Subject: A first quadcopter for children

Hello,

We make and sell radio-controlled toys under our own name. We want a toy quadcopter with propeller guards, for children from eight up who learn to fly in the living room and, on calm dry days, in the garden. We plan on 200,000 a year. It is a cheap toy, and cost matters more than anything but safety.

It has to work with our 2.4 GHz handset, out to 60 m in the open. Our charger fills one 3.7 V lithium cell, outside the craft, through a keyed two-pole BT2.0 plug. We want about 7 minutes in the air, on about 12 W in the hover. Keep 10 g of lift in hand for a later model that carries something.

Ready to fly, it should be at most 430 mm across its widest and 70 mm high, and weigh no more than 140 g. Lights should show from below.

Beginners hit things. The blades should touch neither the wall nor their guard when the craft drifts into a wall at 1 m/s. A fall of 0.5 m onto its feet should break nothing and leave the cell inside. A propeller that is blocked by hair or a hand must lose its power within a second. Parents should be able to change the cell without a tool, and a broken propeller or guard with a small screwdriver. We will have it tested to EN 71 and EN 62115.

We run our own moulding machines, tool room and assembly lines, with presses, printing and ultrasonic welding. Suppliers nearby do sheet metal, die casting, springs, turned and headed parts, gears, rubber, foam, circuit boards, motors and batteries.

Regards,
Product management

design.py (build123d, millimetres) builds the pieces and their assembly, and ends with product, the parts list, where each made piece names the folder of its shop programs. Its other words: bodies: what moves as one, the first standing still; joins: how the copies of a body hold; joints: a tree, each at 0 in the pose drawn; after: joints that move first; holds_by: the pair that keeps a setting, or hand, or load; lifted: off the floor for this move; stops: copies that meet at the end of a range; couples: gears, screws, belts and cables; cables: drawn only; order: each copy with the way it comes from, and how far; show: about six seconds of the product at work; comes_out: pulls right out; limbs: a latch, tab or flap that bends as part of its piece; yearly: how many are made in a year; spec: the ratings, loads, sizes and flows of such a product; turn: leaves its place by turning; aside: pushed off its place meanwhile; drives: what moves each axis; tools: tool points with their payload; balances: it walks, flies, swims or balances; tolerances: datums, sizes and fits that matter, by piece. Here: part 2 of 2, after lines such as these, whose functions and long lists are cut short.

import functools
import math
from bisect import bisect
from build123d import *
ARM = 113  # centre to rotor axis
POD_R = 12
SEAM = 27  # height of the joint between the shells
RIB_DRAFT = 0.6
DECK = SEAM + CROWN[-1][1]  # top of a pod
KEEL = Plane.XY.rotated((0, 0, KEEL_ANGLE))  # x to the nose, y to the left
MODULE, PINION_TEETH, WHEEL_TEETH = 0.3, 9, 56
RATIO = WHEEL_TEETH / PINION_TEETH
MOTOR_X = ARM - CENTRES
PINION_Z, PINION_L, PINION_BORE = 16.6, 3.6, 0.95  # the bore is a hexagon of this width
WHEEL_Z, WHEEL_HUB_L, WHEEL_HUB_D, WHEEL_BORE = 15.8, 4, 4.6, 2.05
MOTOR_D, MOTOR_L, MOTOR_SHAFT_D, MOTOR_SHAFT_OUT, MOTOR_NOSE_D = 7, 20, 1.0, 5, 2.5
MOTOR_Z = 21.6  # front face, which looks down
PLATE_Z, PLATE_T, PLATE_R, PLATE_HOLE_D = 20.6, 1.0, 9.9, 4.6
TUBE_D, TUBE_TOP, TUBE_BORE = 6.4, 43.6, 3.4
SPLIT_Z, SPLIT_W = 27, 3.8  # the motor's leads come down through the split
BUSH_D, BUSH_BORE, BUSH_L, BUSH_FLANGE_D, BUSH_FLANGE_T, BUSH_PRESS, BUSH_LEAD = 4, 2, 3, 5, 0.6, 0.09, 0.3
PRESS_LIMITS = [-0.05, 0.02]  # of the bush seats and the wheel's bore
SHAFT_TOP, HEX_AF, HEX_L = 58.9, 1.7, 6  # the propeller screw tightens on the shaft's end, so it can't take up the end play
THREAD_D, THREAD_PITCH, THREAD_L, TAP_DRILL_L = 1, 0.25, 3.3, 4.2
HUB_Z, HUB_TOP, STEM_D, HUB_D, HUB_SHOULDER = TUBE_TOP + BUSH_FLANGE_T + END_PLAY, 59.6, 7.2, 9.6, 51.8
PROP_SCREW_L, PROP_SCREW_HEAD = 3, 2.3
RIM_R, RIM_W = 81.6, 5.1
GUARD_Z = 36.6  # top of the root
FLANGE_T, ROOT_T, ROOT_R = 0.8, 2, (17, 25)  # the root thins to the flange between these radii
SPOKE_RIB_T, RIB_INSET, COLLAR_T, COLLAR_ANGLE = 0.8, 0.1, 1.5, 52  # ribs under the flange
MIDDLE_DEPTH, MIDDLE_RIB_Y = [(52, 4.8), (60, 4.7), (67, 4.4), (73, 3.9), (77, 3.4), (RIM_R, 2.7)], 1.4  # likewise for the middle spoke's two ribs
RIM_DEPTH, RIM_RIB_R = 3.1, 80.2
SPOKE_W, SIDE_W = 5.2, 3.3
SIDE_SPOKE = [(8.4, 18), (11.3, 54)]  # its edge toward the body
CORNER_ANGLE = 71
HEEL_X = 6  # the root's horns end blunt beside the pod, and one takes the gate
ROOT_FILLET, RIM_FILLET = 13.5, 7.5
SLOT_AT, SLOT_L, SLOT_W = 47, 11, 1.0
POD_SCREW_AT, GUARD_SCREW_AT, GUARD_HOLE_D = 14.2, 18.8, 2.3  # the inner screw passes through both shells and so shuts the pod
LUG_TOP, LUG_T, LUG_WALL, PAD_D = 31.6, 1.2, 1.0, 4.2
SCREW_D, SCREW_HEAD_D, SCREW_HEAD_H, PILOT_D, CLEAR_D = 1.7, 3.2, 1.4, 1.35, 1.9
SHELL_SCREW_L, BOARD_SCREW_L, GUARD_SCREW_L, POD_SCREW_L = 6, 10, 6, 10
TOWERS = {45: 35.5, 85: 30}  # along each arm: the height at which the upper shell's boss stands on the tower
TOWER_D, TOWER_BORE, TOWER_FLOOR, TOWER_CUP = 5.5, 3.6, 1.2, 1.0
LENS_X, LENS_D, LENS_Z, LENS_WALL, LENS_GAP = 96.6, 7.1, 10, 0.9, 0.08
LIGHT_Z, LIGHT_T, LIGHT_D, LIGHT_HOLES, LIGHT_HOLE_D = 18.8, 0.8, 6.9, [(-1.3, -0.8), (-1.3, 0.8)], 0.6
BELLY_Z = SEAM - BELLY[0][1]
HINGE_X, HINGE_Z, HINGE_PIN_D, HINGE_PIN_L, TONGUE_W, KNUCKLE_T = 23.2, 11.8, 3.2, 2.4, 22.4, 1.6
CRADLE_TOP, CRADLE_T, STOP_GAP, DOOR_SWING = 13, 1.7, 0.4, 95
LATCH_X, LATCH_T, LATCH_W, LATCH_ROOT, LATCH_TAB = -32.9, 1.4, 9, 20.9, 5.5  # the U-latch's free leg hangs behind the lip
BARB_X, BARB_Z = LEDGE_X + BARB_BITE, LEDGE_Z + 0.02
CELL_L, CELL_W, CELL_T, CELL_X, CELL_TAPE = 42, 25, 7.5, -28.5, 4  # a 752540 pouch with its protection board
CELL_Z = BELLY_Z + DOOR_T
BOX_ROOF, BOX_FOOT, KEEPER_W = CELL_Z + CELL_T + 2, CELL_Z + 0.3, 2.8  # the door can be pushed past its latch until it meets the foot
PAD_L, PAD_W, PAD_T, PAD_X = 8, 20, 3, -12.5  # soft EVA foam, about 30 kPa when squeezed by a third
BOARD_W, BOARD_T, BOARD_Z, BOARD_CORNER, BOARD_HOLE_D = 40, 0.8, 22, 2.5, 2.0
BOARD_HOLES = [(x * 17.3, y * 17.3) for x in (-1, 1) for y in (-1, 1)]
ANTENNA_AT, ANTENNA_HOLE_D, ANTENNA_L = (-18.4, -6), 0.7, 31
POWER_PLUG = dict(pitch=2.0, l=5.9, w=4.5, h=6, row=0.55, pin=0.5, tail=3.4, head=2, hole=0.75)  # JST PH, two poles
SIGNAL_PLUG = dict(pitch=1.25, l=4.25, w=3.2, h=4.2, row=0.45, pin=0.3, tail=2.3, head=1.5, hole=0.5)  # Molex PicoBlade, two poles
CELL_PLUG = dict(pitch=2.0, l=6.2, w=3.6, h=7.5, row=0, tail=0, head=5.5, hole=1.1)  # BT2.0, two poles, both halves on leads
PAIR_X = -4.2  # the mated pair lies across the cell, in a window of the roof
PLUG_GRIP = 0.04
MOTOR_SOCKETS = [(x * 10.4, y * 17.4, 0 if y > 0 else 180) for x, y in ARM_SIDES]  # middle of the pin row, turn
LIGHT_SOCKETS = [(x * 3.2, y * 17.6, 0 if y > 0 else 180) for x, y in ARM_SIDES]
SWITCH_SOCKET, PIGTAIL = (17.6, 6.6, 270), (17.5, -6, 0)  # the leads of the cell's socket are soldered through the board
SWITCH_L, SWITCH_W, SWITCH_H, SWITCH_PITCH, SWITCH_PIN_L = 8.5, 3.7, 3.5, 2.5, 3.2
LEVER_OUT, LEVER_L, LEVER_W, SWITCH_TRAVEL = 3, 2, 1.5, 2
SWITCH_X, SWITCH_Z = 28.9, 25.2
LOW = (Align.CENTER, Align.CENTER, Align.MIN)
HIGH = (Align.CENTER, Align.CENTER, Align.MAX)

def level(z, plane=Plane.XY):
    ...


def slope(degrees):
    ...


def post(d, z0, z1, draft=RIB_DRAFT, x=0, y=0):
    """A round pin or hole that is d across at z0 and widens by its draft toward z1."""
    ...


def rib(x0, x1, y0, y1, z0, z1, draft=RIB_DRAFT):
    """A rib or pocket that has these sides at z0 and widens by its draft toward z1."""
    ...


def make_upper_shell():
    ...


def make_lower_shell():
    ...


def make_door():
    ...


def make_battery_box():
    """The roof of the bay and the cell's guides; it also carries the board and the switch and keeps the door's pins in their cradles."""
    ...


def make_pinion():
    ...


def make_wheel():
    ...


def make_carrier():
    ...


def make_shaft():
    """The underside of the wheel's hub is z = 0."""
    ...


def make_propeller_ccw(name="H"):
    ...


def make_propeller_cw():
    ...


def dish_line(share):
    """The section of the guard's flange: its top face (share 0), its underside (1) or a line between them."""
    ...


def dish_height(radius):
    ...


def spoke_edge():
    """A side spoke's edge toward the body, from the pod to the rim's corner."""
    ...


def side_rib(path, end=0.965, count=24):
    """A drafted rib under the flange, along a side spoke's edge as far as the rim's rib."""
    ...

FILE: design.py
def guard_plan():
    inner = RIM_R - RIM_W
    corner = lambda r, back=0: Vector(r, 0).rotate(Axis.Z, CORNER_ANGLE - back)
    (a0, t0), (a1, t1) = SIDE_SPOKE
    way = Vector(a1 - a0, t1 - t0)
    with BuildSketch(mode=Mode.PRIVATE) as plan:
        with BuildLine():
            Polyline((RIM_R, 0), (0, 0), corner(POD_R - 1))
            add(spoke_edge())
            RadiusArc(corner(RIM_R), (RIM_R, 0), RIM_R)
        make_face()
        fillet(plan.vertices().sort_by_distance(corner(RIM_R))[0], 4)
        with BuildSketch(mode=Mode.SUBTRACT) as window:
            with BuildLine():
                root, rim = Vector(a0 + SIDE_W - (t0 - SPOKE_W / 2) * way.X / way.Y, SPOKE_W / 2), Vector(math.sqrt(inner**2 - SPOKE_W**2 / 4), SPOKE_W / 2)
                Polyline(rim, root, (a1 + SIDE_W, t1))
                Spline((a1 + SIDE_W, t1), corner(inner, 1.5), tangents=[way, Vector(1, 0.3)])
                RadiusArc(corner(inner, 1.5), rim, inner)
            make_face()
            for spot, radius in ((root, ROOT_FILLET), (rim, RIM_FILLET), (corner(inner, 1.5), 3)):
                fillet(window.vertices().sort_by_distance(spot)[0], radius)
        mirror(about=Plane.XZ)
        Circle(POD_R + 0.05, mode=Mode.SUBTRACT)
        Rectangle(2 * HEEL_X, RIM_R, mode=Mode.SUBTRACT)
        with Locations((SLOT_AT, 0)):
            SlotOverall(SLOT_L, SLOT_W, mode=Mode.SUBTRACT)
    return plan.sketch


def make_guard():
    edge = spoke_edge()
    side_path = Wire([Edge.make_line(edge[1] @ 0 - (edge[1] % 0) * (SIDE_SPOKE[0][1] - 9.6), edge[1] @ 0), *edge[1:]])
    with BuildPart() as middle_rib:
        with BuildSketch(Plane.XZ):
            with BuildLine():
                flat, rise = dish_line(0.5)
                add([flat, rise])
                foot_line = Spline(*((r, dish_height(r) - depth) for r, depth in MIDDLE_DEPTH), tangents=[(1, 0), (1, 0.25)])
                Polyline(flat @ 0, (0, (foot_line @ 0).Y), foot_line @ 0)
                Line(rise @ 1, foot_line @ 1)
            make_face()
        extrude(amount=-SPOKE_W)
        half = SPOKE_RIB_T / 2 - (GUARD_Z - FLANGE_T - LUG_TOP) * slope(RIB_DRAFT)
        add(rib(GUARD_SCREW_AT, RIM_RIB_R - 0.2, MIDDLE_RIB_Y - half, MIDDLE_RIB_Y + half, LUG_TOP, HUB_TOP), mode=Mode.INTERSECT)
    ribs = [side_rib(side_path), middle_rib.part]
    with BuildPart() as rings:  # a rib under the rim, and a collar that stands on the lug and leads the side spokes into the pad
        for radius, width, depth, angle in ((RIM_RIB_R, SPOKE_RIB_T, RIM_DEPTH, CORNER_ANGLE - 2), (POD_R + 0.15 + COLLAR_T / 2, COLLAR_T, GUARD_Z - LUG_TOP, COLLAR_ANGLE)):
            with BuildSketch(Plane.XZ.rotated((0, 0, -angle))):
                with Locations((radius, dish_height(radius) - FLANGE_T / 2)):
                    Trapezoid(width, depth - FLANGE_T / 2, 90 - RIB_DRAFT, rotation=180, align=(Align.CENTER, Align.MIN))
            revolve(axis=Axis.Z, revolution_arc=2 * angle)
    with BuildPart() as guard:
        with BuildSketch(Plane.XZ):
            with BuildLine():
                top, under = dish_line(0), dish_line(1)
                add([*top, under[1]])
                Polyline(top[0] @ 0, (0, GUARD_Z - ROOT_T), (ROOT_R[0], GUARD_Z - ROOT_T), (ROOT_R[1], GUARD_Z - FLANGE_T), under[1] @ 0)
                Line(top[1] @ 1, under[1] @ 1)
            make_face()
        revolve(axis=Axis.Z)
        with BuildSketch(level(SEAM)):
            add(guard_plan())
        extrude(amount=HUB_TOP - SEAM, mode=Mode.INTERSECT)
        add([*rings.solids(), *ribs, *(r.mirror(Plane.XZ) for r in ribs)])
        with BuildSketch(level(LUG_TOP)):  # the pad that sits on the lug
            with Locations((GUARD_SCREW_AT, 0)):
                Circle(PAD_D / 2)
                Rectangle(GUARD_SCREW_AT - POD_R - COLLAR_T / 2, PAD_D, align=(Align.MAX, Align.CENTER))
        extrude(amount=GUARD_Z - FLANGE_T / 2 - LUG_TOP, taper=-RIB_DRAFT)
        for x in (POD_SCREW_AT, GUARD_SCREW_AT):
            add(post(PILOT_D - 0.06, GUARD_Z, LUG_TOP, x=x), mode=Mode.SUBTRACT)
            with Locations((x, 0, GUARD_Z)):
                Hole(GUARD_HOLE_D / 2, 0.7)
    return guard.part


def make_lens():
    """A clear cup under the light board; its rim is z = 0."""
    depth = LIGHT_Z - LENS_Z
    with BuildPart() as lens:
        add(post(LENS_D, 0, -depth, -RIB_DRAFT))
        fillet(lens.edges().sort_by(Axis.Z)[0], 2.4)
        offset(amount=-LENS_WALL, openings=lens.faces().sort_by(Axis.Z)[-1])
    return lens.part


def socket_pins(socket, plug):
    x, y, turn = socket
    return [tuple(Vector(x, y) + Vector(s * plug["pitch"] / 2, 0).rotate(Axis.Z, turn))[:2] for s in (-1, 1)]


def make_control_board():
    with BuildPart() as board:
        with BuildSketch():
            RectangleRounded(BOARD_W, BOARD_W, BOARD_CORNER)
            with Locations(*BOARD_HOLES):
                Circle(BOARD_HOLE_D / 2, mode=Mode.SUBTRACT)
            for sockets, plug in ((MOTOR_SOCKETS, POWER_PLUG), ([PIGTAIL], CELL_PLUG), ([*LIGHT_SOCKETS, SWITCH_SOCKET], SIGNAL_PLUG)):
                with Locations(*(pin for socket in sockets for pin in socket_pins(socket, plug))):
                    Circle(plug["hole"] / 2, mode=Mode.SUBTRACT)
            with Locations(ANTENNA_AT):
                Circle(ANTENNA_HOLE_D / 2, mode=Mode.SUBTRACT)
        extrude(amount=BOARD_T)
    return board.part


def make_light_board():
    with BuildPart() as board:
        with BuildSketch():
            Circle(LIGHT_D / 2)
            with Locations(*LIGHT_HOLES):
                Circle(LIGHT_HOLE_D / 2, mode=Mode.SUBTRACT)
        extrude(amount=LIGHT_T)
    return board.part


def make_cell_pad():
    with BuildPart() as pad:
        with BuildSketch():
            RectangleRounded(PAD_L, PAD_W, 1)
        extrude(amount=PAD_T)
    return pad.part


# ---- Bought parts


def make_bush():
    """The flange lies under z = 0."""
    with BuildPart() as bush:
        Cylinder(BUSH_FLANGE_D / 2, BUSH_FLANGE_T, align=HIGH)
        Cylinder(BUSH_D / 2, BUSH_L - BUSH_FLANGE_T, align=LOW)
        Hole(BUSH_BORE / 2)
        rims = bush.edges().filter_by(GeomType.CIRCLE).group_by(Axis.Z)
        chamfer([*rims[-1], rims[0].sort_by(SortBy.RADIUS)[0]], BUSH_LEAD)
    return bush.part


def make_motor_can():
    """The front face is z = 0 and the shaft points to +z."""
    with BuildPart() as can:
        Cylinder(MOTOR_D / 2, MOTOR_L, align=HIGH)
        fillet(can.edges().sort_by(Axis.Z)[-1], 0.4)
        Cylinder(MOTOR_NOSE_D / 2, 0.5, align=LOW)
        with Locations((0, 0, -MOTOR_L)):
            Cylinder(MOTOR_D / 2 - 0.5, 0.8, mode=Mode.SUBTRACT)
        with Locations((0, 0, 0.5)):
            Hole(MOTOR_SHAFT_D / 2 + 0.03, MOTOR_L - 1.5)
    return can.part


def make_motor_shaft():
    with BuildPart() as shaft:
        with Locations((0, 0, MOTOR_SHAFT_OUT)):
            Cylinder(MOTOR_SHAFT_D / 2, MOTOR_SHAFT_OUT + MOTOR_L - 3, align=HIGH)
        chamfer(shaft.edges().sort_by(Axis.Z)[-1], 0.1)
    return shaft.part


def pan_screw(d, length, head_d, head_h, point):
    with BuildPart() as screw:
        Cylinder(head_d / 2, head_h, align=LOW)
        fillet(screw.edges().sort_by(Axis.Z)[-1], head_h * 0.5)
        Cylinder(d / 2, length, align=HIGH)
        chamfer(screw.edges().sort_by(Axis.Z)[0], point)
        with BuildSketch(level(head_h)):
            Rectangle(head_d * 0.55, d / 4)
            Rectangle(d / 4, head_d * 0.55)
        extrude(amount=-head_h * 0.6, mode=Mode.SUBTRACT)
    return screw.part


def make_tapping_screw(length):
    return pan_screw(SCREW_D, length, SCREW_HEAD_D, SCREW_HEAD_H, 0.7)


def make_propeller_screw():
    return pan_screw(THREAD_D, PROP_SCREW_L, PROP_SCREW_HEAD, 0.8, 0.15)


def make_socket(plug):
    """It stands on z = 0, with the middle of its pin row at the origin; the slot keys the plug."""
    with BuildPart() as socket:
        with Locations((0, -plug["row"], 0)):
            Box(plug["l"], plug["w"], plug["h"], align=LOW)
            with Locations((0, 0, 1)):
                Box(plug["l"] - 1, plug["w"] - 1, plug["h"], align=LOW, mode=Mode.SUBTRACT)
            with Locations((0, plug["w"] / 2, 2)):
                Box(1, 2, plug["h"], align=LOW, mode=Mode.SUBTRACT)
        if plug["tail"]:
            with GridLocations(plug["pitch"], 0, 2, 1):
                Box(plug["pin"], plug["pin"], plug["tail"], align=HIGH)
    return socket.part


def make_plug(plug):
    with BuildPart() as housing:
        with Locations((0, -plug["row"], 1)):
            Box(plug["l"] - 1 + PLUG_GRIP, plug["w"] - 1 + PLUG_GRIP, plug["h"] - 1, align=LOW)
        with Locations((0, -plug["row"], plug["h"])):
            Box(plug["l"] - 0.1, plug["w"] - 0.6, plug["head"], align=LOW)
        with Locations((0, plug["w"] / 2 - plug["row"] - 0.4, 2.2)):
            Box(0.9, 0.6, plug["h"] - 2.2, align=LOW)
    return housing.part


def make_cell():
    """The tail end is x = 0; the protection board lies under tape at the other."""
    with BuildPart() as cell:
        Box(CELL_L - CELL_TAPE, CELL_W, CELL_T, align=(Align.MIN, Align.CENTER, Align.MIN))
        fillet(cell.edges().filter_by(Axis.X), CELL_T * 0.3)
        chamfer(cell.faces().sort_by(Axis.X)[0].edges(), 0.4)
        with Locations((CELL_L - CELL_TAPE, 0, CELL_T / 2)):
            Box(CELL_TAPE, CELL_W - 1.5, CELL_T * 0.8, align=(Align.MIN, Align.CENTER, Align.CENTER))
    return cell.part


def make_switch_body():
    with BuildPart() as body:
        Box(SWITCH_L - 0.4, SWITCH_W - 0.4, SWITCH_H, align=LOW)
        with Locations((0, 0, 0.8)):
            Box(SWITCH_L, SWITCH_W, SWITCH_H - 0.8, align=LOW)
        with Locations((0, 0, SWITCH_H)):
            Box(LEVER_L + SWITCH_TRAVEL, LEVER_W + 0.2, 2, mode=Mode.SUBTRACT)
        with GridLocations(SWITCH_PITCH, 0, 3, 1):
            Box(0.6, 0.4, SWITCH_PIN_L, align=HIGH)
    return body.part


def make_switch_lever():
    with BuildPart() as lever:
        with Locations((-SWITCH_TRAVEL / 2, 0, SWITCH_H - 0.95)):
            Box(LEVER_L, LEVER_W, LEVER_OUT + 0.95, align=LOW)
    return lever.part


# ---- Places
ROTORS = ["right", "far", "left", "near"]
BLADE_ANGLES = [97, 5, 93, 33]  # from +x
ARMS = [Rot(0, 0, 90 * k) for k in range(4)]
PODS = [arm * Pos(ARM, 0, 0) for arm in ARMS]
SPUN = [pod * Rot(0, 0, angle - 90 * k) for k, (pod, angle) in enumerate(zip(PODS, BLADE_ANGLES))]
MOTORS = [arm * Pos(MOTOR_X, 0, MOTOR_Z) * Rot(180, 0, 0) for arm in ARMS]
FLIP = Rot(180, 0, 0)
ALONG = KEEL.location
SWITCH = ALONG * Plane((SWITCH_X, 0, SWITCH_Z), x_dir=(0, 1, 0), z_dir=(1, 0, 0)).location
on_board = lambda x, y, turn: ALONG * Location((x, y, BOARD_Z + BOARD_T), turn)
POWER_PLACES = [on_board(*s) for s in MOTOR_SOCKETS]
PAIR_HALF, PAIR_Z = (CELL_PLUG["h"] + CELL_PLUG["head"]) / 2, CELL_Z + CELL_T + CELL_PLUG["w"] / 2
CELL_PLACE = ALONG * Plane((PAIR_X, PAIR_HALF, PAIR_Z), x_dir=(-1, 0, 0), z_dir=(0, -1, 0)).location
LIGHT_PLACES = [arm * Pos(LENS_X, 0, LIGHT_Z + LIGHT_T) * FLIP for arm in ARMS]
SIGNAL_PLACES = [on_board(*s) for s in (*LIGHT_SOCKETS, SWITCH_SOCKET)]

if __name__ == "__main__":
    guard, carrier, bush, shaft, wheel, pinion, lens = make_guard(), make_carrier(), make_bush(), make_shaft(), make_wheel(), make_pinion(), make_lens()
    ccw, cw, can, motor_shaft, light_board = make_propeller_ccw(), make_propeller_cw(), make_motor_can(), make_motor_shaft(), make_light_board()
    shell_screw, board_screw, guard_screw, pod_screw, propeller_screw = *map(make_tapping_screw, (SHELL_SCREW_L, BOARD_SCREW_L, GUARD_SCREW_L, POD_SCREW_L)), make_propeller_screw()
    power_socket, power_plug, signal_socket, signal_plug = make_socket(POWER_PLUG), make_plug(POWER_PLUG), make_socket(SIGNAL_PLUG), make_plug(SIGNAL_PLUG)
    assembly = Compound(children=[
        Location() * make_lower_shell(),  # Lower shell-1
        Location() * make_upper_shell(),  # Upper shell-1
        ALONG * make_door(),  # Battery door-1
        ALONG * make_battery_box(),  # Battery box-1
        *[pod * guard for pod in PODS],  # Guard
        *[place * cw for place in SPUN[0::2]],  # Propeller CW
        *[place * ccw for place in SPUN[1::2]],  # Propeller CCW
        *[place * Pos(0, 0, SHAFT_TOP) * propeller_screw for place in SPUN],  # Propeller screw
        *[place * Pos(0, 0, WHEEL_Z) * shaft for place in SPUN],  # Rotor shaft
        *[pod * Location((0, 0, WHEEL_Z), 180 / WHEEL_TEETH) * wheel for pod in PODS],  # Gear wheel
        *[arm * Pos(MOTOR_X, 0, PINION_Z) * pinion for arm in ARMS],  # Pinion
        *[pod * carrier for pod in PODS],  # Carrier
        *[pod * seat * bush for pod in PODS for seat in (Pos(0, 0, PLATE_Z), Pos(0, 0, TUBE_TOP) * FLIP)],  # Bush
        *[place * can for place in MOTORS],  # Motor can
        *[place * motor_shaft for place in MOTORS],  # Motor shaft
        *[arm * Pos(LENS_X, 0, LIGHT_Z) * lens for arm in ARMS],  # Lens
        *[place * light_board for place in LIGHT_PLACES],  # Light board
        ALONG * Pos(0, 0, BOARD_Z) * make_control_board(),  # Control board-1
        *[place * power_socket for place in POWER_PLACES],  # Power socket
        *[place * power_plug for place in POWER_PLACES],  # Power plug
        *[place * signal_socket for place in SIGNAL_PLACES],  # Signal socket
        *[place * signal_plug for place in SIGNAL_PLACES],  # Signal plug
        CELL_PLACE * make_socket(CELL_PLUG),  # Cell socket-1
        CELL_PLACE * make_plug(CELL_PLUG),  # Cell plug-1
        ALONG * Pos(CELL_X, 0, CELL_Z) * make_cell(),  # Cell-1
        ALONG * Pos(PAD_X, 0, BOX_ROOF - PAD_T) * make_cell_pad(),  # Cell pad-1
        SWITCH * make_switch_body(),  # Switch body-1
        SWITCH * make_switch_lever(),  # Switch lever-1
        *[arm * Pos(x, 0, z - TOWER_FLOOR) * FLIP * shell_screw for arm in ARMS for x, z in TOWERS.items()],  # Shell screw
        *[ALONG * Pos(x, y, BOARD_Z + BOARD_T) * board_screw for x, y in BOARD_HOLES],  # Board screw
        *[pod * Pos(GUARD_SCREW_AT, 0, LUG_TOP - LUG_T) * FLIP * guard_screw for pod in PODS],  # Guard screw
        *[pod * Pos(POD_SCREW_AT, 0, SEAM - LUG_T) * FLIP * pod_screw for pod in PODS],  # Pod screw
    ])


def lead(d, colour, *corners, bodies=("frame", "frame")):
    """A wire through its corners, each rounded to a little over three diameters; its two halves lie on the two bodies."""
    points = [Vector(c) for c in corners]
    ways = [(b - a).normalized() for a, b in zip(points, points[1:])]
    through = [(points[0], ways[0])]
    for corner, before, after in zip(points[1:], ways, ways[1:]):
        back = 3.3 * d * math.tan(math.radians(before.get_angle(after)) / 2)
        middle = corner + (after - before).normalized() * (math.hypot(back, 3.3 * d) - 3.3 * d)
        through += [(corner - before * back, before), (middle, (before + after).normalized()), (corner + after * back, after)] if back > d else [(corner - before * 2 * d, before), (corner + after * 2 * d, after)]
    through = [t for t, following in zip(through, through[1:] + [(points[-1], None)]) if (t[0] - following[0]).length > 0.3] + [(points[-1], ways[-1])]
    return {"d": d, "finish": f"{colour} plastic", "through": [[bodies[2 * n >= len(through)], [round(v, 2) for v in p], [round(v, 3) for v in way]] for n, (p, way) in enumerate(through)]}


def spot(place, x, y, z):
    return (place * Pos(x, y, z)).position


def plug_end(place, plug, pole, rise):
    """The last two corners of a wire that drops into a plug."""
    top = plug["h"] + plug["head"]
    return [spot(place, pole * plug["pitch"] / 2, 0, top + rise), spot(place, pole * plug["pitch"] / 2, 0, top)]


def arm_leads(k):
    """The motor's pair climbs over the can under its cap; both pairs then lie along the arm, one on each side of the screw towers."""
    arm, side, motor_end, leads = ARMS[k], 1 if k % 2 else -1, MOTOR_Z + MOTOR_L - 0.4, []
    for pole, motor_colour, light_colour in zip((-1, 1), MOTOR_LEADS[HANDS[k]], ("red", "yellow")):
        middle, y = side * (TOWER_D / 2 + 1.5), side * pole * 1.3
        along = lambda lane: [(max(TOWERS) + 4, lane, SEAM - 1), (min(TOWERS) - 4, lane, SEAM - 1)]
        motor_lane, light_lane = middle + side * pole * 0.4, -middle - pole * 0.4
        over = [(MOTOR_X + 0.4, y, motor_end), (MOTOR_X + 0.4, y, motor_end + 2.2), (MOTOR_X - 3.8, y, motor_end + 2.2), (MOTOR_X - 3.8, y, SPLIT_Z + 4.2), (LENS_X - 1.5, y + side / 2, SPLIT_Z + 3.1)]
        leads.append(lead(WIRE_D, motor_colour, *(spot(arm, *p) for p in over + along(motor_lane) + [(BOARD_W * 0.75, motor_lane, SEAM + 7 + 0.7 * side * pole)]), *plug_end(POWER_PLACES[k], POWER_PLUG, pole, 4 + 0.7 * side * pole)))
        pad = LIGHT_HOLES[pole > 0]  # red runs from the board's plus pad to the plug's plus pole, on every arm
        up = [spot(LIGHT_PLACES[k], *pad, -rise) for rise in (0, SEAM - 2 - LIGHT_Z - LIGHT_T)]
        leads.append(lead(WIRE_D, light_colour, *up, *(spot(arm, *p) for p in along(light_lane) + [(BOARD_W * 0.75, light_lane - side * 4, SEAM + 5 + 0.7 * pole)]), *plug_end(SIGNAL_PLACES[k], SIGNAL_PLUG, pole, 4 + 0.7 * pole)))
    return leads


def keel_leads():
    """The cell's leads and the board's pigtail are over 40 long each, so plug and socket come out with the cell and are parted outside the craft."""
    leads, over_cell = [], (CELL_Z + CELL_T + BOX_ROOF) / 2
    for pole, colour in ((-1, "red"), (1, "black")):
        half, side = pole * CELL_PLUG["pitch"] / 2, PAIR_HALF + 4.8 + 0.65 * pole
        x, y, z = PIGTAIL[0] + half, 6 + 0.7 * pole, CELL_Z + 2
        back = lambda s: [(x + (s < 0), s * side, over_cell), (PAIR_X - half, s * side, over_cell), (PAIR_X - half, s * PAIR_HALF, PAIR_Z)]
        leads.append(lead(CELL_WIRE_D, colour, *(spot(ALONG, *p) for p in [(CELL_X + CELL_L, y, z), (x + 1, y, z), *back(-1)]), bodies=("cell", "cell")))
        leads.append(lead(CELL_WIRE_D, colour, *(spot(ALONG, *p) for p in [(x, PIGTAIL[1], BOARD_Z), (x, PIGTAIL[1], BOX_ROOF), *back(1)]), bodies=("frame", "cell")))
        tag, x = (1 - pole) * SWITCH_PITCH / 2, SWITCH_X - SWITCH_PIN_L
        leads.append(lead(WIRE_D, colour, *(spot(ALONG, *p) for p in ((x, tag, SWITCH_Z), (x - 2.6, tag, SWITCH_Z), (x - 2.6, tag, SEAM + 4.5))), *plug_end(SIGNAL_PLACES[4], SIGNAL_PLUG, pole, 2.8)))
    (x, y), z = ANTENNA_AT, BOARD_Z + BOARD_T
    return leads + [lead(WIRE_D, "black", *(spot(ALONG, *p) for p in ((x, y, z), (x, y, z + 13), (x, y + ANTENNA_L - 12, z + 13))))]


def copies(piece, *numbers):
    return [f"{piece}-{n}" for n in numbers]


def drive_unit(n):
    """Bushes, spindle and motor go into their carrier on the bench; held by the shaft's tip, the unit is lowered into its pod and pressed home."""
    return [
        {"group": f"spindle {n}", "steps": [{"put": [f"Rotor shaft-{n}"]}, {"put": [f"Gear wheel-{n}"], "from": UP, "travel": 48}]},
        {"group": f"motor {n}", "steps": [{"put": [f"Motor can-{n}", f"Motor shaft-{n}"]}, {"put": [f"Pinion-{n}"], "from": DOWN, "travel": 8}]},
        {"group": f"drive {n}", "steps": [
            {"put": [f"Carrier-{n}"]},
            {"put": [f"Bush-{2 * n - 1}"], "from": DOWN, "travel": 12},
            {"put": [f"Bush-{2 * n}"], "from": UP, "travel": 8},
            {"put": [f"@motor {n}"], "from": UP, "travel": 32},
            {"put": [f"@spindle {n}"], "from": DOWN, "travel": 48}]},
        {"put": [f"@drive {n}"], "from": UP, "travel": 25}]


UP, DOWN, FOUR, FIVE = [0, 0, 1], [0, 0, -1], (1, 2, 3, 4), (1, 2, 3, 4, 5)
AHEAD, LEFT = KEEL.x_dir, KEEL.y_dir
PROPELLERS = ["Propeller CW-1", "Propeller CCW-1", "Propeller CW-2", "Propeller CCW-2"]
HANDS = [-1, 1, -1, 1]  # anticlockwise from above is positive
MOTOR_LEADS = {-1: ("red", "blue"), 1: ("white", "black")}  # plus, minus, by the rotor's hand: a red and blue motor turns clockwise as seen on its shaft, and so does its rotor from above
WIRE_D, CELL_WIRE_D = 0.6, 1.1
MOTOR = "coreless motor 7 x 20, shaft 1, 3.7 V, 48000 rpm"
SLIDE_SWITCH = "slide switch SPDT, 8.5 x 3.7, 2 mm travel, lever 3"
LATCH_OPEN, CELL_OUT = 4.6, 16
spin = lambda *turns: {f"{name} rotor": hand * 360 * t for name, hand, t in zip(ROTORS, HANDS, turns)}

product = {
    "name": "Toy quadcopter with propeller guards",
    "yearly": 200000,
    "balances": True,
    "pieces": {
        "Lower shell": {"folder": "lower_shell", "material": "ABS", "finish": "white plastic"},
        "Upper shell": {"folder": "upper_shell", "material": "ABS", "finish": "white plastic"},
        "Battery door": {"folder": "battery_door", "material": "ABS", "finish": "white plastic"},
        "Battery box": {"folder": "battery_box", "material": "ABS", "finish": "white plastic"},
        "Guard": {"folder": "guard", "material": "PP", "finish": "white plastic"},
        "Propeller CW": {"folder": "propeller_cw", "material": "PP", "finish": "black plastic"},
        "Propeller CCW": {"folder": "propeller_ccw", "material": "PP", "finish": "black plastic"},
        "Rotor shaft": {"folder": "rotor_shaft", "material": "cold-heading steel C10C", "finish": "steel",
                        "threads": [{"male": False, "d": THREAD_D, "pitch": THREAD_PITCH, "from": [0, 0, SHAFT_TOP - WHEEL_Z], "to": [0, 0, SHAFT_TOP - WHEEL_Z - THREAD_L]}]},
        "Gear wheel": {"folder": "gear_wheel", "material": "acetal (POM)", "finish": "white plastic"},
        "Pinion": {"folder": "pinion", "material": "PA6", "finish": "white plastic"},
        "Carrier": {"folder": "carrier", "material": "PA6", "finish": "black plastic"},
        "Lens": {"folder": "lens", "material": "PS", "finish": "clear"},
        "Light board": {"folder": "light_board", "material": "FR4", "finish": "white"},
        "Control board": {"folder": "control_board", "material": "FR4", "finish": "red"},
        "Cell pad": {"folder": "cell_pad", "material": "foam", "finish": "black foam"},
        "Bush": {"bought": f"flanged sintered bush {BUSH_BORE} x {BUSH_D} x {BUSH_L}, flange {BUSH_FLANGE_D} x {BUSH_FLANGE_T}", "material": "sintered bronze SINT-A50, oil-soaked", "finish": "bronze", "grams": 0.21},
        "Motor can": {"bought": MOTOR, "material": "steel, nickel plated", "finish": "nickel", "grams": 3.31},
        "Motor shaft": {"bought": MOTOR, "material": "stainless steel", "finish": "steel", "grams": 0.18},
        "Cell": {"bought": "lithium polymer pouch cell 752540, 3.7 V, 500 mAh, 25C, 7.5 x 25 x 42, with leads and a protection board with thermistor cut-off", "material": "cell in aluminium foil", "finish": "aluminium", "grams": 14},
        "Switch body": {"bought": SLIDE_SWITCH, "material": "zinc steel", "finish": "zinc steel", "grams": 0.24},
        "Switch lever": {"bought": SLIDE_SWITCH, "material": "pom", "finish": "black plastic", "grams": 0.03},
        "Power socket": {"bought": "keyed board socket PH 2.0, 2 poles, 2 A", "material": "PA6", "finish": "white plastic", "grams": 0.11},
        "Power plug": {"bought": "keyed crimp plug PH 2.0, 2 poles, 2 A", "material": "PA6", "finish": "white plastic", "grams": 0.1},
        "Cell socket": {"bought": "keyed battery socket BT2.0 on a pigtail, 2 poles, 1 mm gold pins, 9 A", "material": "PA6", "finish": "white plastic", "grams": 0.18},
        "Cell plug": {"bought": "keyed battery plug BT2.0, 2 poles, 9 A", "material": "PA6", "finish": "white plastic", "grams": 0.16},
        "Signal socket": {"bought": "keyed board socket PicoBlade 1.25, 2 poles, 1 A", "material": "PA6", "finish": "white plastic", "grams": 0.05},
        "Signal plug": {"bought": "keyed crimp plug PicoBlade 1.25, 2 poles, 1 A", "material": "PA6", "finish": "white plastic", "grams": 0.04},
        "Propeller screw": {"bought": "wide pan head screw M1 x 3, cross recess, head 2.3, with nylon locking patch", "material": "steel", "finish": "nickel", "grams": 0.04,
                            "threads": [{"male": True, "d": THREAD_D, "pitch": THREAD_PITCH, "from": [0, 0, 0], "to": [0, 0, -PROP_SCREW_L]}]},
        "Shell screw": {"bought": f"TAPPING {SCREW_D}x{SHELL_SCREW_L}"},
        "Board screw": {"bought": f"TAPPING {SCREW_D}x{BOARD_SCREW_L}"},
        "Guard screw": {"bought": f"TAPPING {SCREW_D}x{GUARD_SCREW_L}"},
        "Pod screw": {"bought": f"TAPPING {SCREW_D}x{POD_SCREW_L}"},
    },
    "tolerances": {  # the cores of the press fits are held so that the largest bore still grips
        "Gear wheel": {"features": [{"at": [0, 0, WHEEL_HUB_L / 2], "d": WHEEL_BORE, "size": PRESS_LIMITS}]},
        "Carrier": {"features": [{"at": [0, 0, z], "d": BUSH_D - BUSH_PRESS, "size": PRESS_LIMITS} for z in (PLATE_Z + BUSH_L / 2, TUBE_TOP - BUSH_L / 2)]},
    },
    "bodies": {
        "frame": ["Lower shell-1"],
        **{f"{name} rotor": [PROPELLERS[n - 1], f"Propeller screw-{n}", f"Rotor shaft-{n}", f"Gear wheel-{n}"] for n, name in zip(FOUR, ROTORS)},
        **{f"{name} motor": [f"Motor shaft-{n}", f"Pinion-{n}"] for n, name in zip(FOUR, ROTORS)},
        "door": ["Battery door-1"],
        "cell": ["Cell-1", "Cell plug-1", "Cell socket-1"],
        "lever": ["Switch lever-1"],
    },
    "joins": [
        *(join for n in FOUR for join in (
            [f"Bush-{2 * n - 1}", f"Carrier-{n}", "press"], [f"Bush-{2 * n}", f"Carrier-{n}", "press"], [f"Motor can-{n}", f"Carrier-{n}", "press"], [f"Carrier-{n}", "Lower shell-1", "press"],
            [f"Pinion-{n}", f"Motor shaft-{n}", "press"], [f"Gear wheel-{n}", f"Rotor shaft-{n}", "press"], [f"Lens-{n}", "Lower shell-1", "glue"], [f"Light board-{n}", "Lower shell-1", "glue"])),
        # A plug is held by the friction of its contacts and pulls out by hand
        *(join for kind, numbers in (("Power", FOUR), ("Signal", FIVE)) for n in numbers for join in ([f"{kind} socket-{n}", "Control board-1", "solder"], [f"{kind} plug-{n}", f"{kind} socket-{n}", "press"])),
        ["Cell plug-1", "Cell socket-1", "press"],
        ["Cell socket-1", "Cell-1", "rests"],
        ["Cell pad-1", "Battery box-1", "glue"],
    ],
    "joints": [
        *({"name": f"{name} rotor", "type": "hinge", "on": "frame", "moves": f"{name} rotor", "at": spot(pod, 0, 0, DECK), "axis": UP} for name, pod in zip(ROTORS, PODS)),
        *({"name": f"{name} motor", "type": "hinge", "on": "frame", "moves": f"{name} motor", "at": place.position, "axis": UP} for name, place in zip(ROTORS, MOTORS)),
        {"name": "door", "type": "hinge", "on": "frame", "moves": "door", "at": spot(ALONG, HINGE_X, 0, HINGE_Z), "axis": -LEFT, "range": [0, DOOR_SWING],
         "after": {"latch": LATCH_OPEN}, "holds_by": ["latch", "Battery box-1"], "lifted": True},
        {"name": "cell", "type": "slide", "on": "frame", "moves": "cell", "at": spot(ALONG, CELL_X + CELL_L / 2, 0, CELL_Z), "axis": DOWN, "range": [0, CELL_OUT],
         "after": {"latch": LATCH_OPEN, "door": DOOR_SWING}, "holds_by": ["Cell-1", "Battery door-1"], "comes_out": True, "lifted": True},
        {"name": "switch", "type": "slide", "on": "frame", "moves": "lever", "at": SWITCH.position, "axis": LEFT, "range": [0, SWITCH_TRAVEL], "holds_by": ["Switch lever-1", "Switch body-1"]},
    ],

    "limbs": [{"name": "latch", "of": "Battery door-1", "box": [[LATCH_X - 0.3, -LATCH_W / 2 - 0.3, LATCH_TAB - 0.5], [BARB_X + 0.3, LATCH_W / 2 + 0.3, LATCH_ROOT]],
               "at": spot(ALONG, LATCH_X + LATCH_T / 2, 0, LATCH_ROOT), "axis": LEFT, "range": [0, LATCH_OPEN]}],
    "stops": [{"joint": "door", "at": 0, "between": ["Battery door-1", "Cell-1"]}, {"joint": "door", "at": DOOR_SWING, "between": ["Battery door-1", "Lower shell-1"]}],
    "couples": [{"follows": f"{name} motor", "drive": f"{name} rotor", "ratio": -RATIO, "between": [f"Pinion-{n}", f"Gear wheel-{n}"]} for n, name in zip(FOUR, ROTORS)],
    # On a cell that sags to 3.5 V a motor takes 1.4 A and gives 0.9 mN m at 32,400 rpm: 4.8 mN m at 5,200 rpm after the gears, and 44 g of thrust.
    # A hover takes 4,250 rpm and 1 A. A blocked motor (0.72 ohm) would take 5 A: the controller reads each motor's shunt every millisecond,
    # shortens its pulses to hold 2 A, and stops all four when one stays at that limit for half a second.
    # It also stops them when one takes over half its blocked current at that throttle for as long; idle is 20% throttle.
    "drives": [{"joint": f"{name} rotor", "by": [f"Motor can-{n}", f"Motor shaft-{n}"], "rated": 0.0048, "peak": 0.007, "speed": 31200} for n, name in zip(FOUR, ROTORS)],
    "tools": [{"on": "Lower shell-1", "at": [0, 0, BELLY_Z], "payload_kg": 0.01}],  # the spare lift; this version carries nothing and has no mount
    # Rails   VBAT  3.7 V from the cell through its leads, Cell plug-1, Cell socket-1 and the board's pigtail; 3.3 A in a hover, 5.7 A at full throttle, 8 A peak
    #         VSW   VBAT behind the board's P-channel main switch, which the slide switch works through Signal plug-5: off, it cuts motors and all else
    #         +2V8  30 mA from the board's regulator, for the controller, the six-axis gyro and the 2.4 GHz receiver
    # Motors  right, far, left, near: VSW and a low-side MOSFET (5.7 A) over a 20 milliohm shunt each, through Power plug-1 to -4; 1.4 A, 2 A peak
    # Lights  right, far, left, near: VSW through a resistor and one shared MOSFET, through Signal plug-1 to -4; 10 mA each
    # Aerial  a quarter-wave wire, soldered to the receiver's matching network
    "cables": [*(wire for k in range(4) for wire in arm_leads(k)), *keel_leads()],
    "order": [
        {"put": ["Lower shell-1"]},
        {"put": copies("Light board", *FOUR), "from": DOWN, "travel": 22},
        {"put": copies("Lens", *FOUR), "from": DOWN, "travel": 22},
        {"put": ["Battery door-1"], "turn": {"at": spot(ALONG, LATCH_X, 0, HINGE_Z), "axis": -LEFT, "angle": 3.2}, "path": [-AHEAD * 13, [0, 0, -30]]},
        {"group": "box", "steps": [
            {"put": ["Battery box-1"]},
            {"put": ["Cell pad-1"], "from": DOWN, "travel": 12},
            {"put": ["Switch body-1", "Switch lever-1"], "from": UP, "travel": 8}]},
        {"put": ["@box"], "from": UP, "travel": 30},
        {"group": "board", "steps": [
            {"put": ["Control board-1"]},
            {"put": copies("Power socket", *FOUR) + copies("Signal socket", *FIVE), "from": UP, "travel": 8}]},
        {"put": ["@board"], "from": UP, "travel": 25},
        {"put": copies("Board screw", *FOUR), "from": UP, "travel": 20},
        *(step for n in FOUR for step in drive_unit(n)),
        {"put": copies("Power plug", *FOUR) + copies("Signal plug", *FIVE), "from": UP, "travel": 12},
        {"put": ["Upper shell-1"], "from": UP, "travel": 35},
        {"put": copies("Shell screw", *range(1, 4 * len(TOWERS) + 1)), "from": DOWN, "travel": 40},
        {"put": copies("Guard", *FOUR), "from": UP, "travel": 30},
        {"put": copies("Pod screw", *FOUR) + copies("Guard screw", *FOUR), "from": DOWN, "travel": 40},
        {"put": PROPELLERS, "from": UP, "travel": 20},
        {"put": copies("Propeller screw", *FOUR), "from": UP, "travel": 10},
        {"group": "pack", "steps": [  # mated outside the craft, on the pigtail
            {"put": ["Cell socket-1"]},
            {"put": ["Cell plug-1"], "from": -LEFT, "travel": 10},
            {"put": ["Cell-1"], "from": DOWN, "travel": 10}]},
        {"put": ["@pack"], "from": DOWN, "travel": 20, "aside": {"Battery door-1": [0, 0, -40], "latch": [0, 0, -40]}},  # the door stands open
    ],
    "show": [
        {"move": {"switch": SWITCH_TRAVEL}, "seconds": 0.5},
        {"light": True, "seconds": 0.4},
        {"move": spin(1, 1, 1, 1), "seconds": 1.1},
        {"move": spin(5, 5, 5, 5), "seconds": 1.5, "steady": True},
        {"move": spin(9, 8, 8, 9), "seconds": 1.2, "steady": True},
        {"move": spin(12, 12, 11, 13), "seconds": 1.3, "steady": True},
    ],
    "spec": {"size": [2 * (ARM + RIM_R), 2 * (ARM + RIM_R), 60], "grams": 105, "volts": 3.7, "watts": 12, "run_hours": 0.12},
}
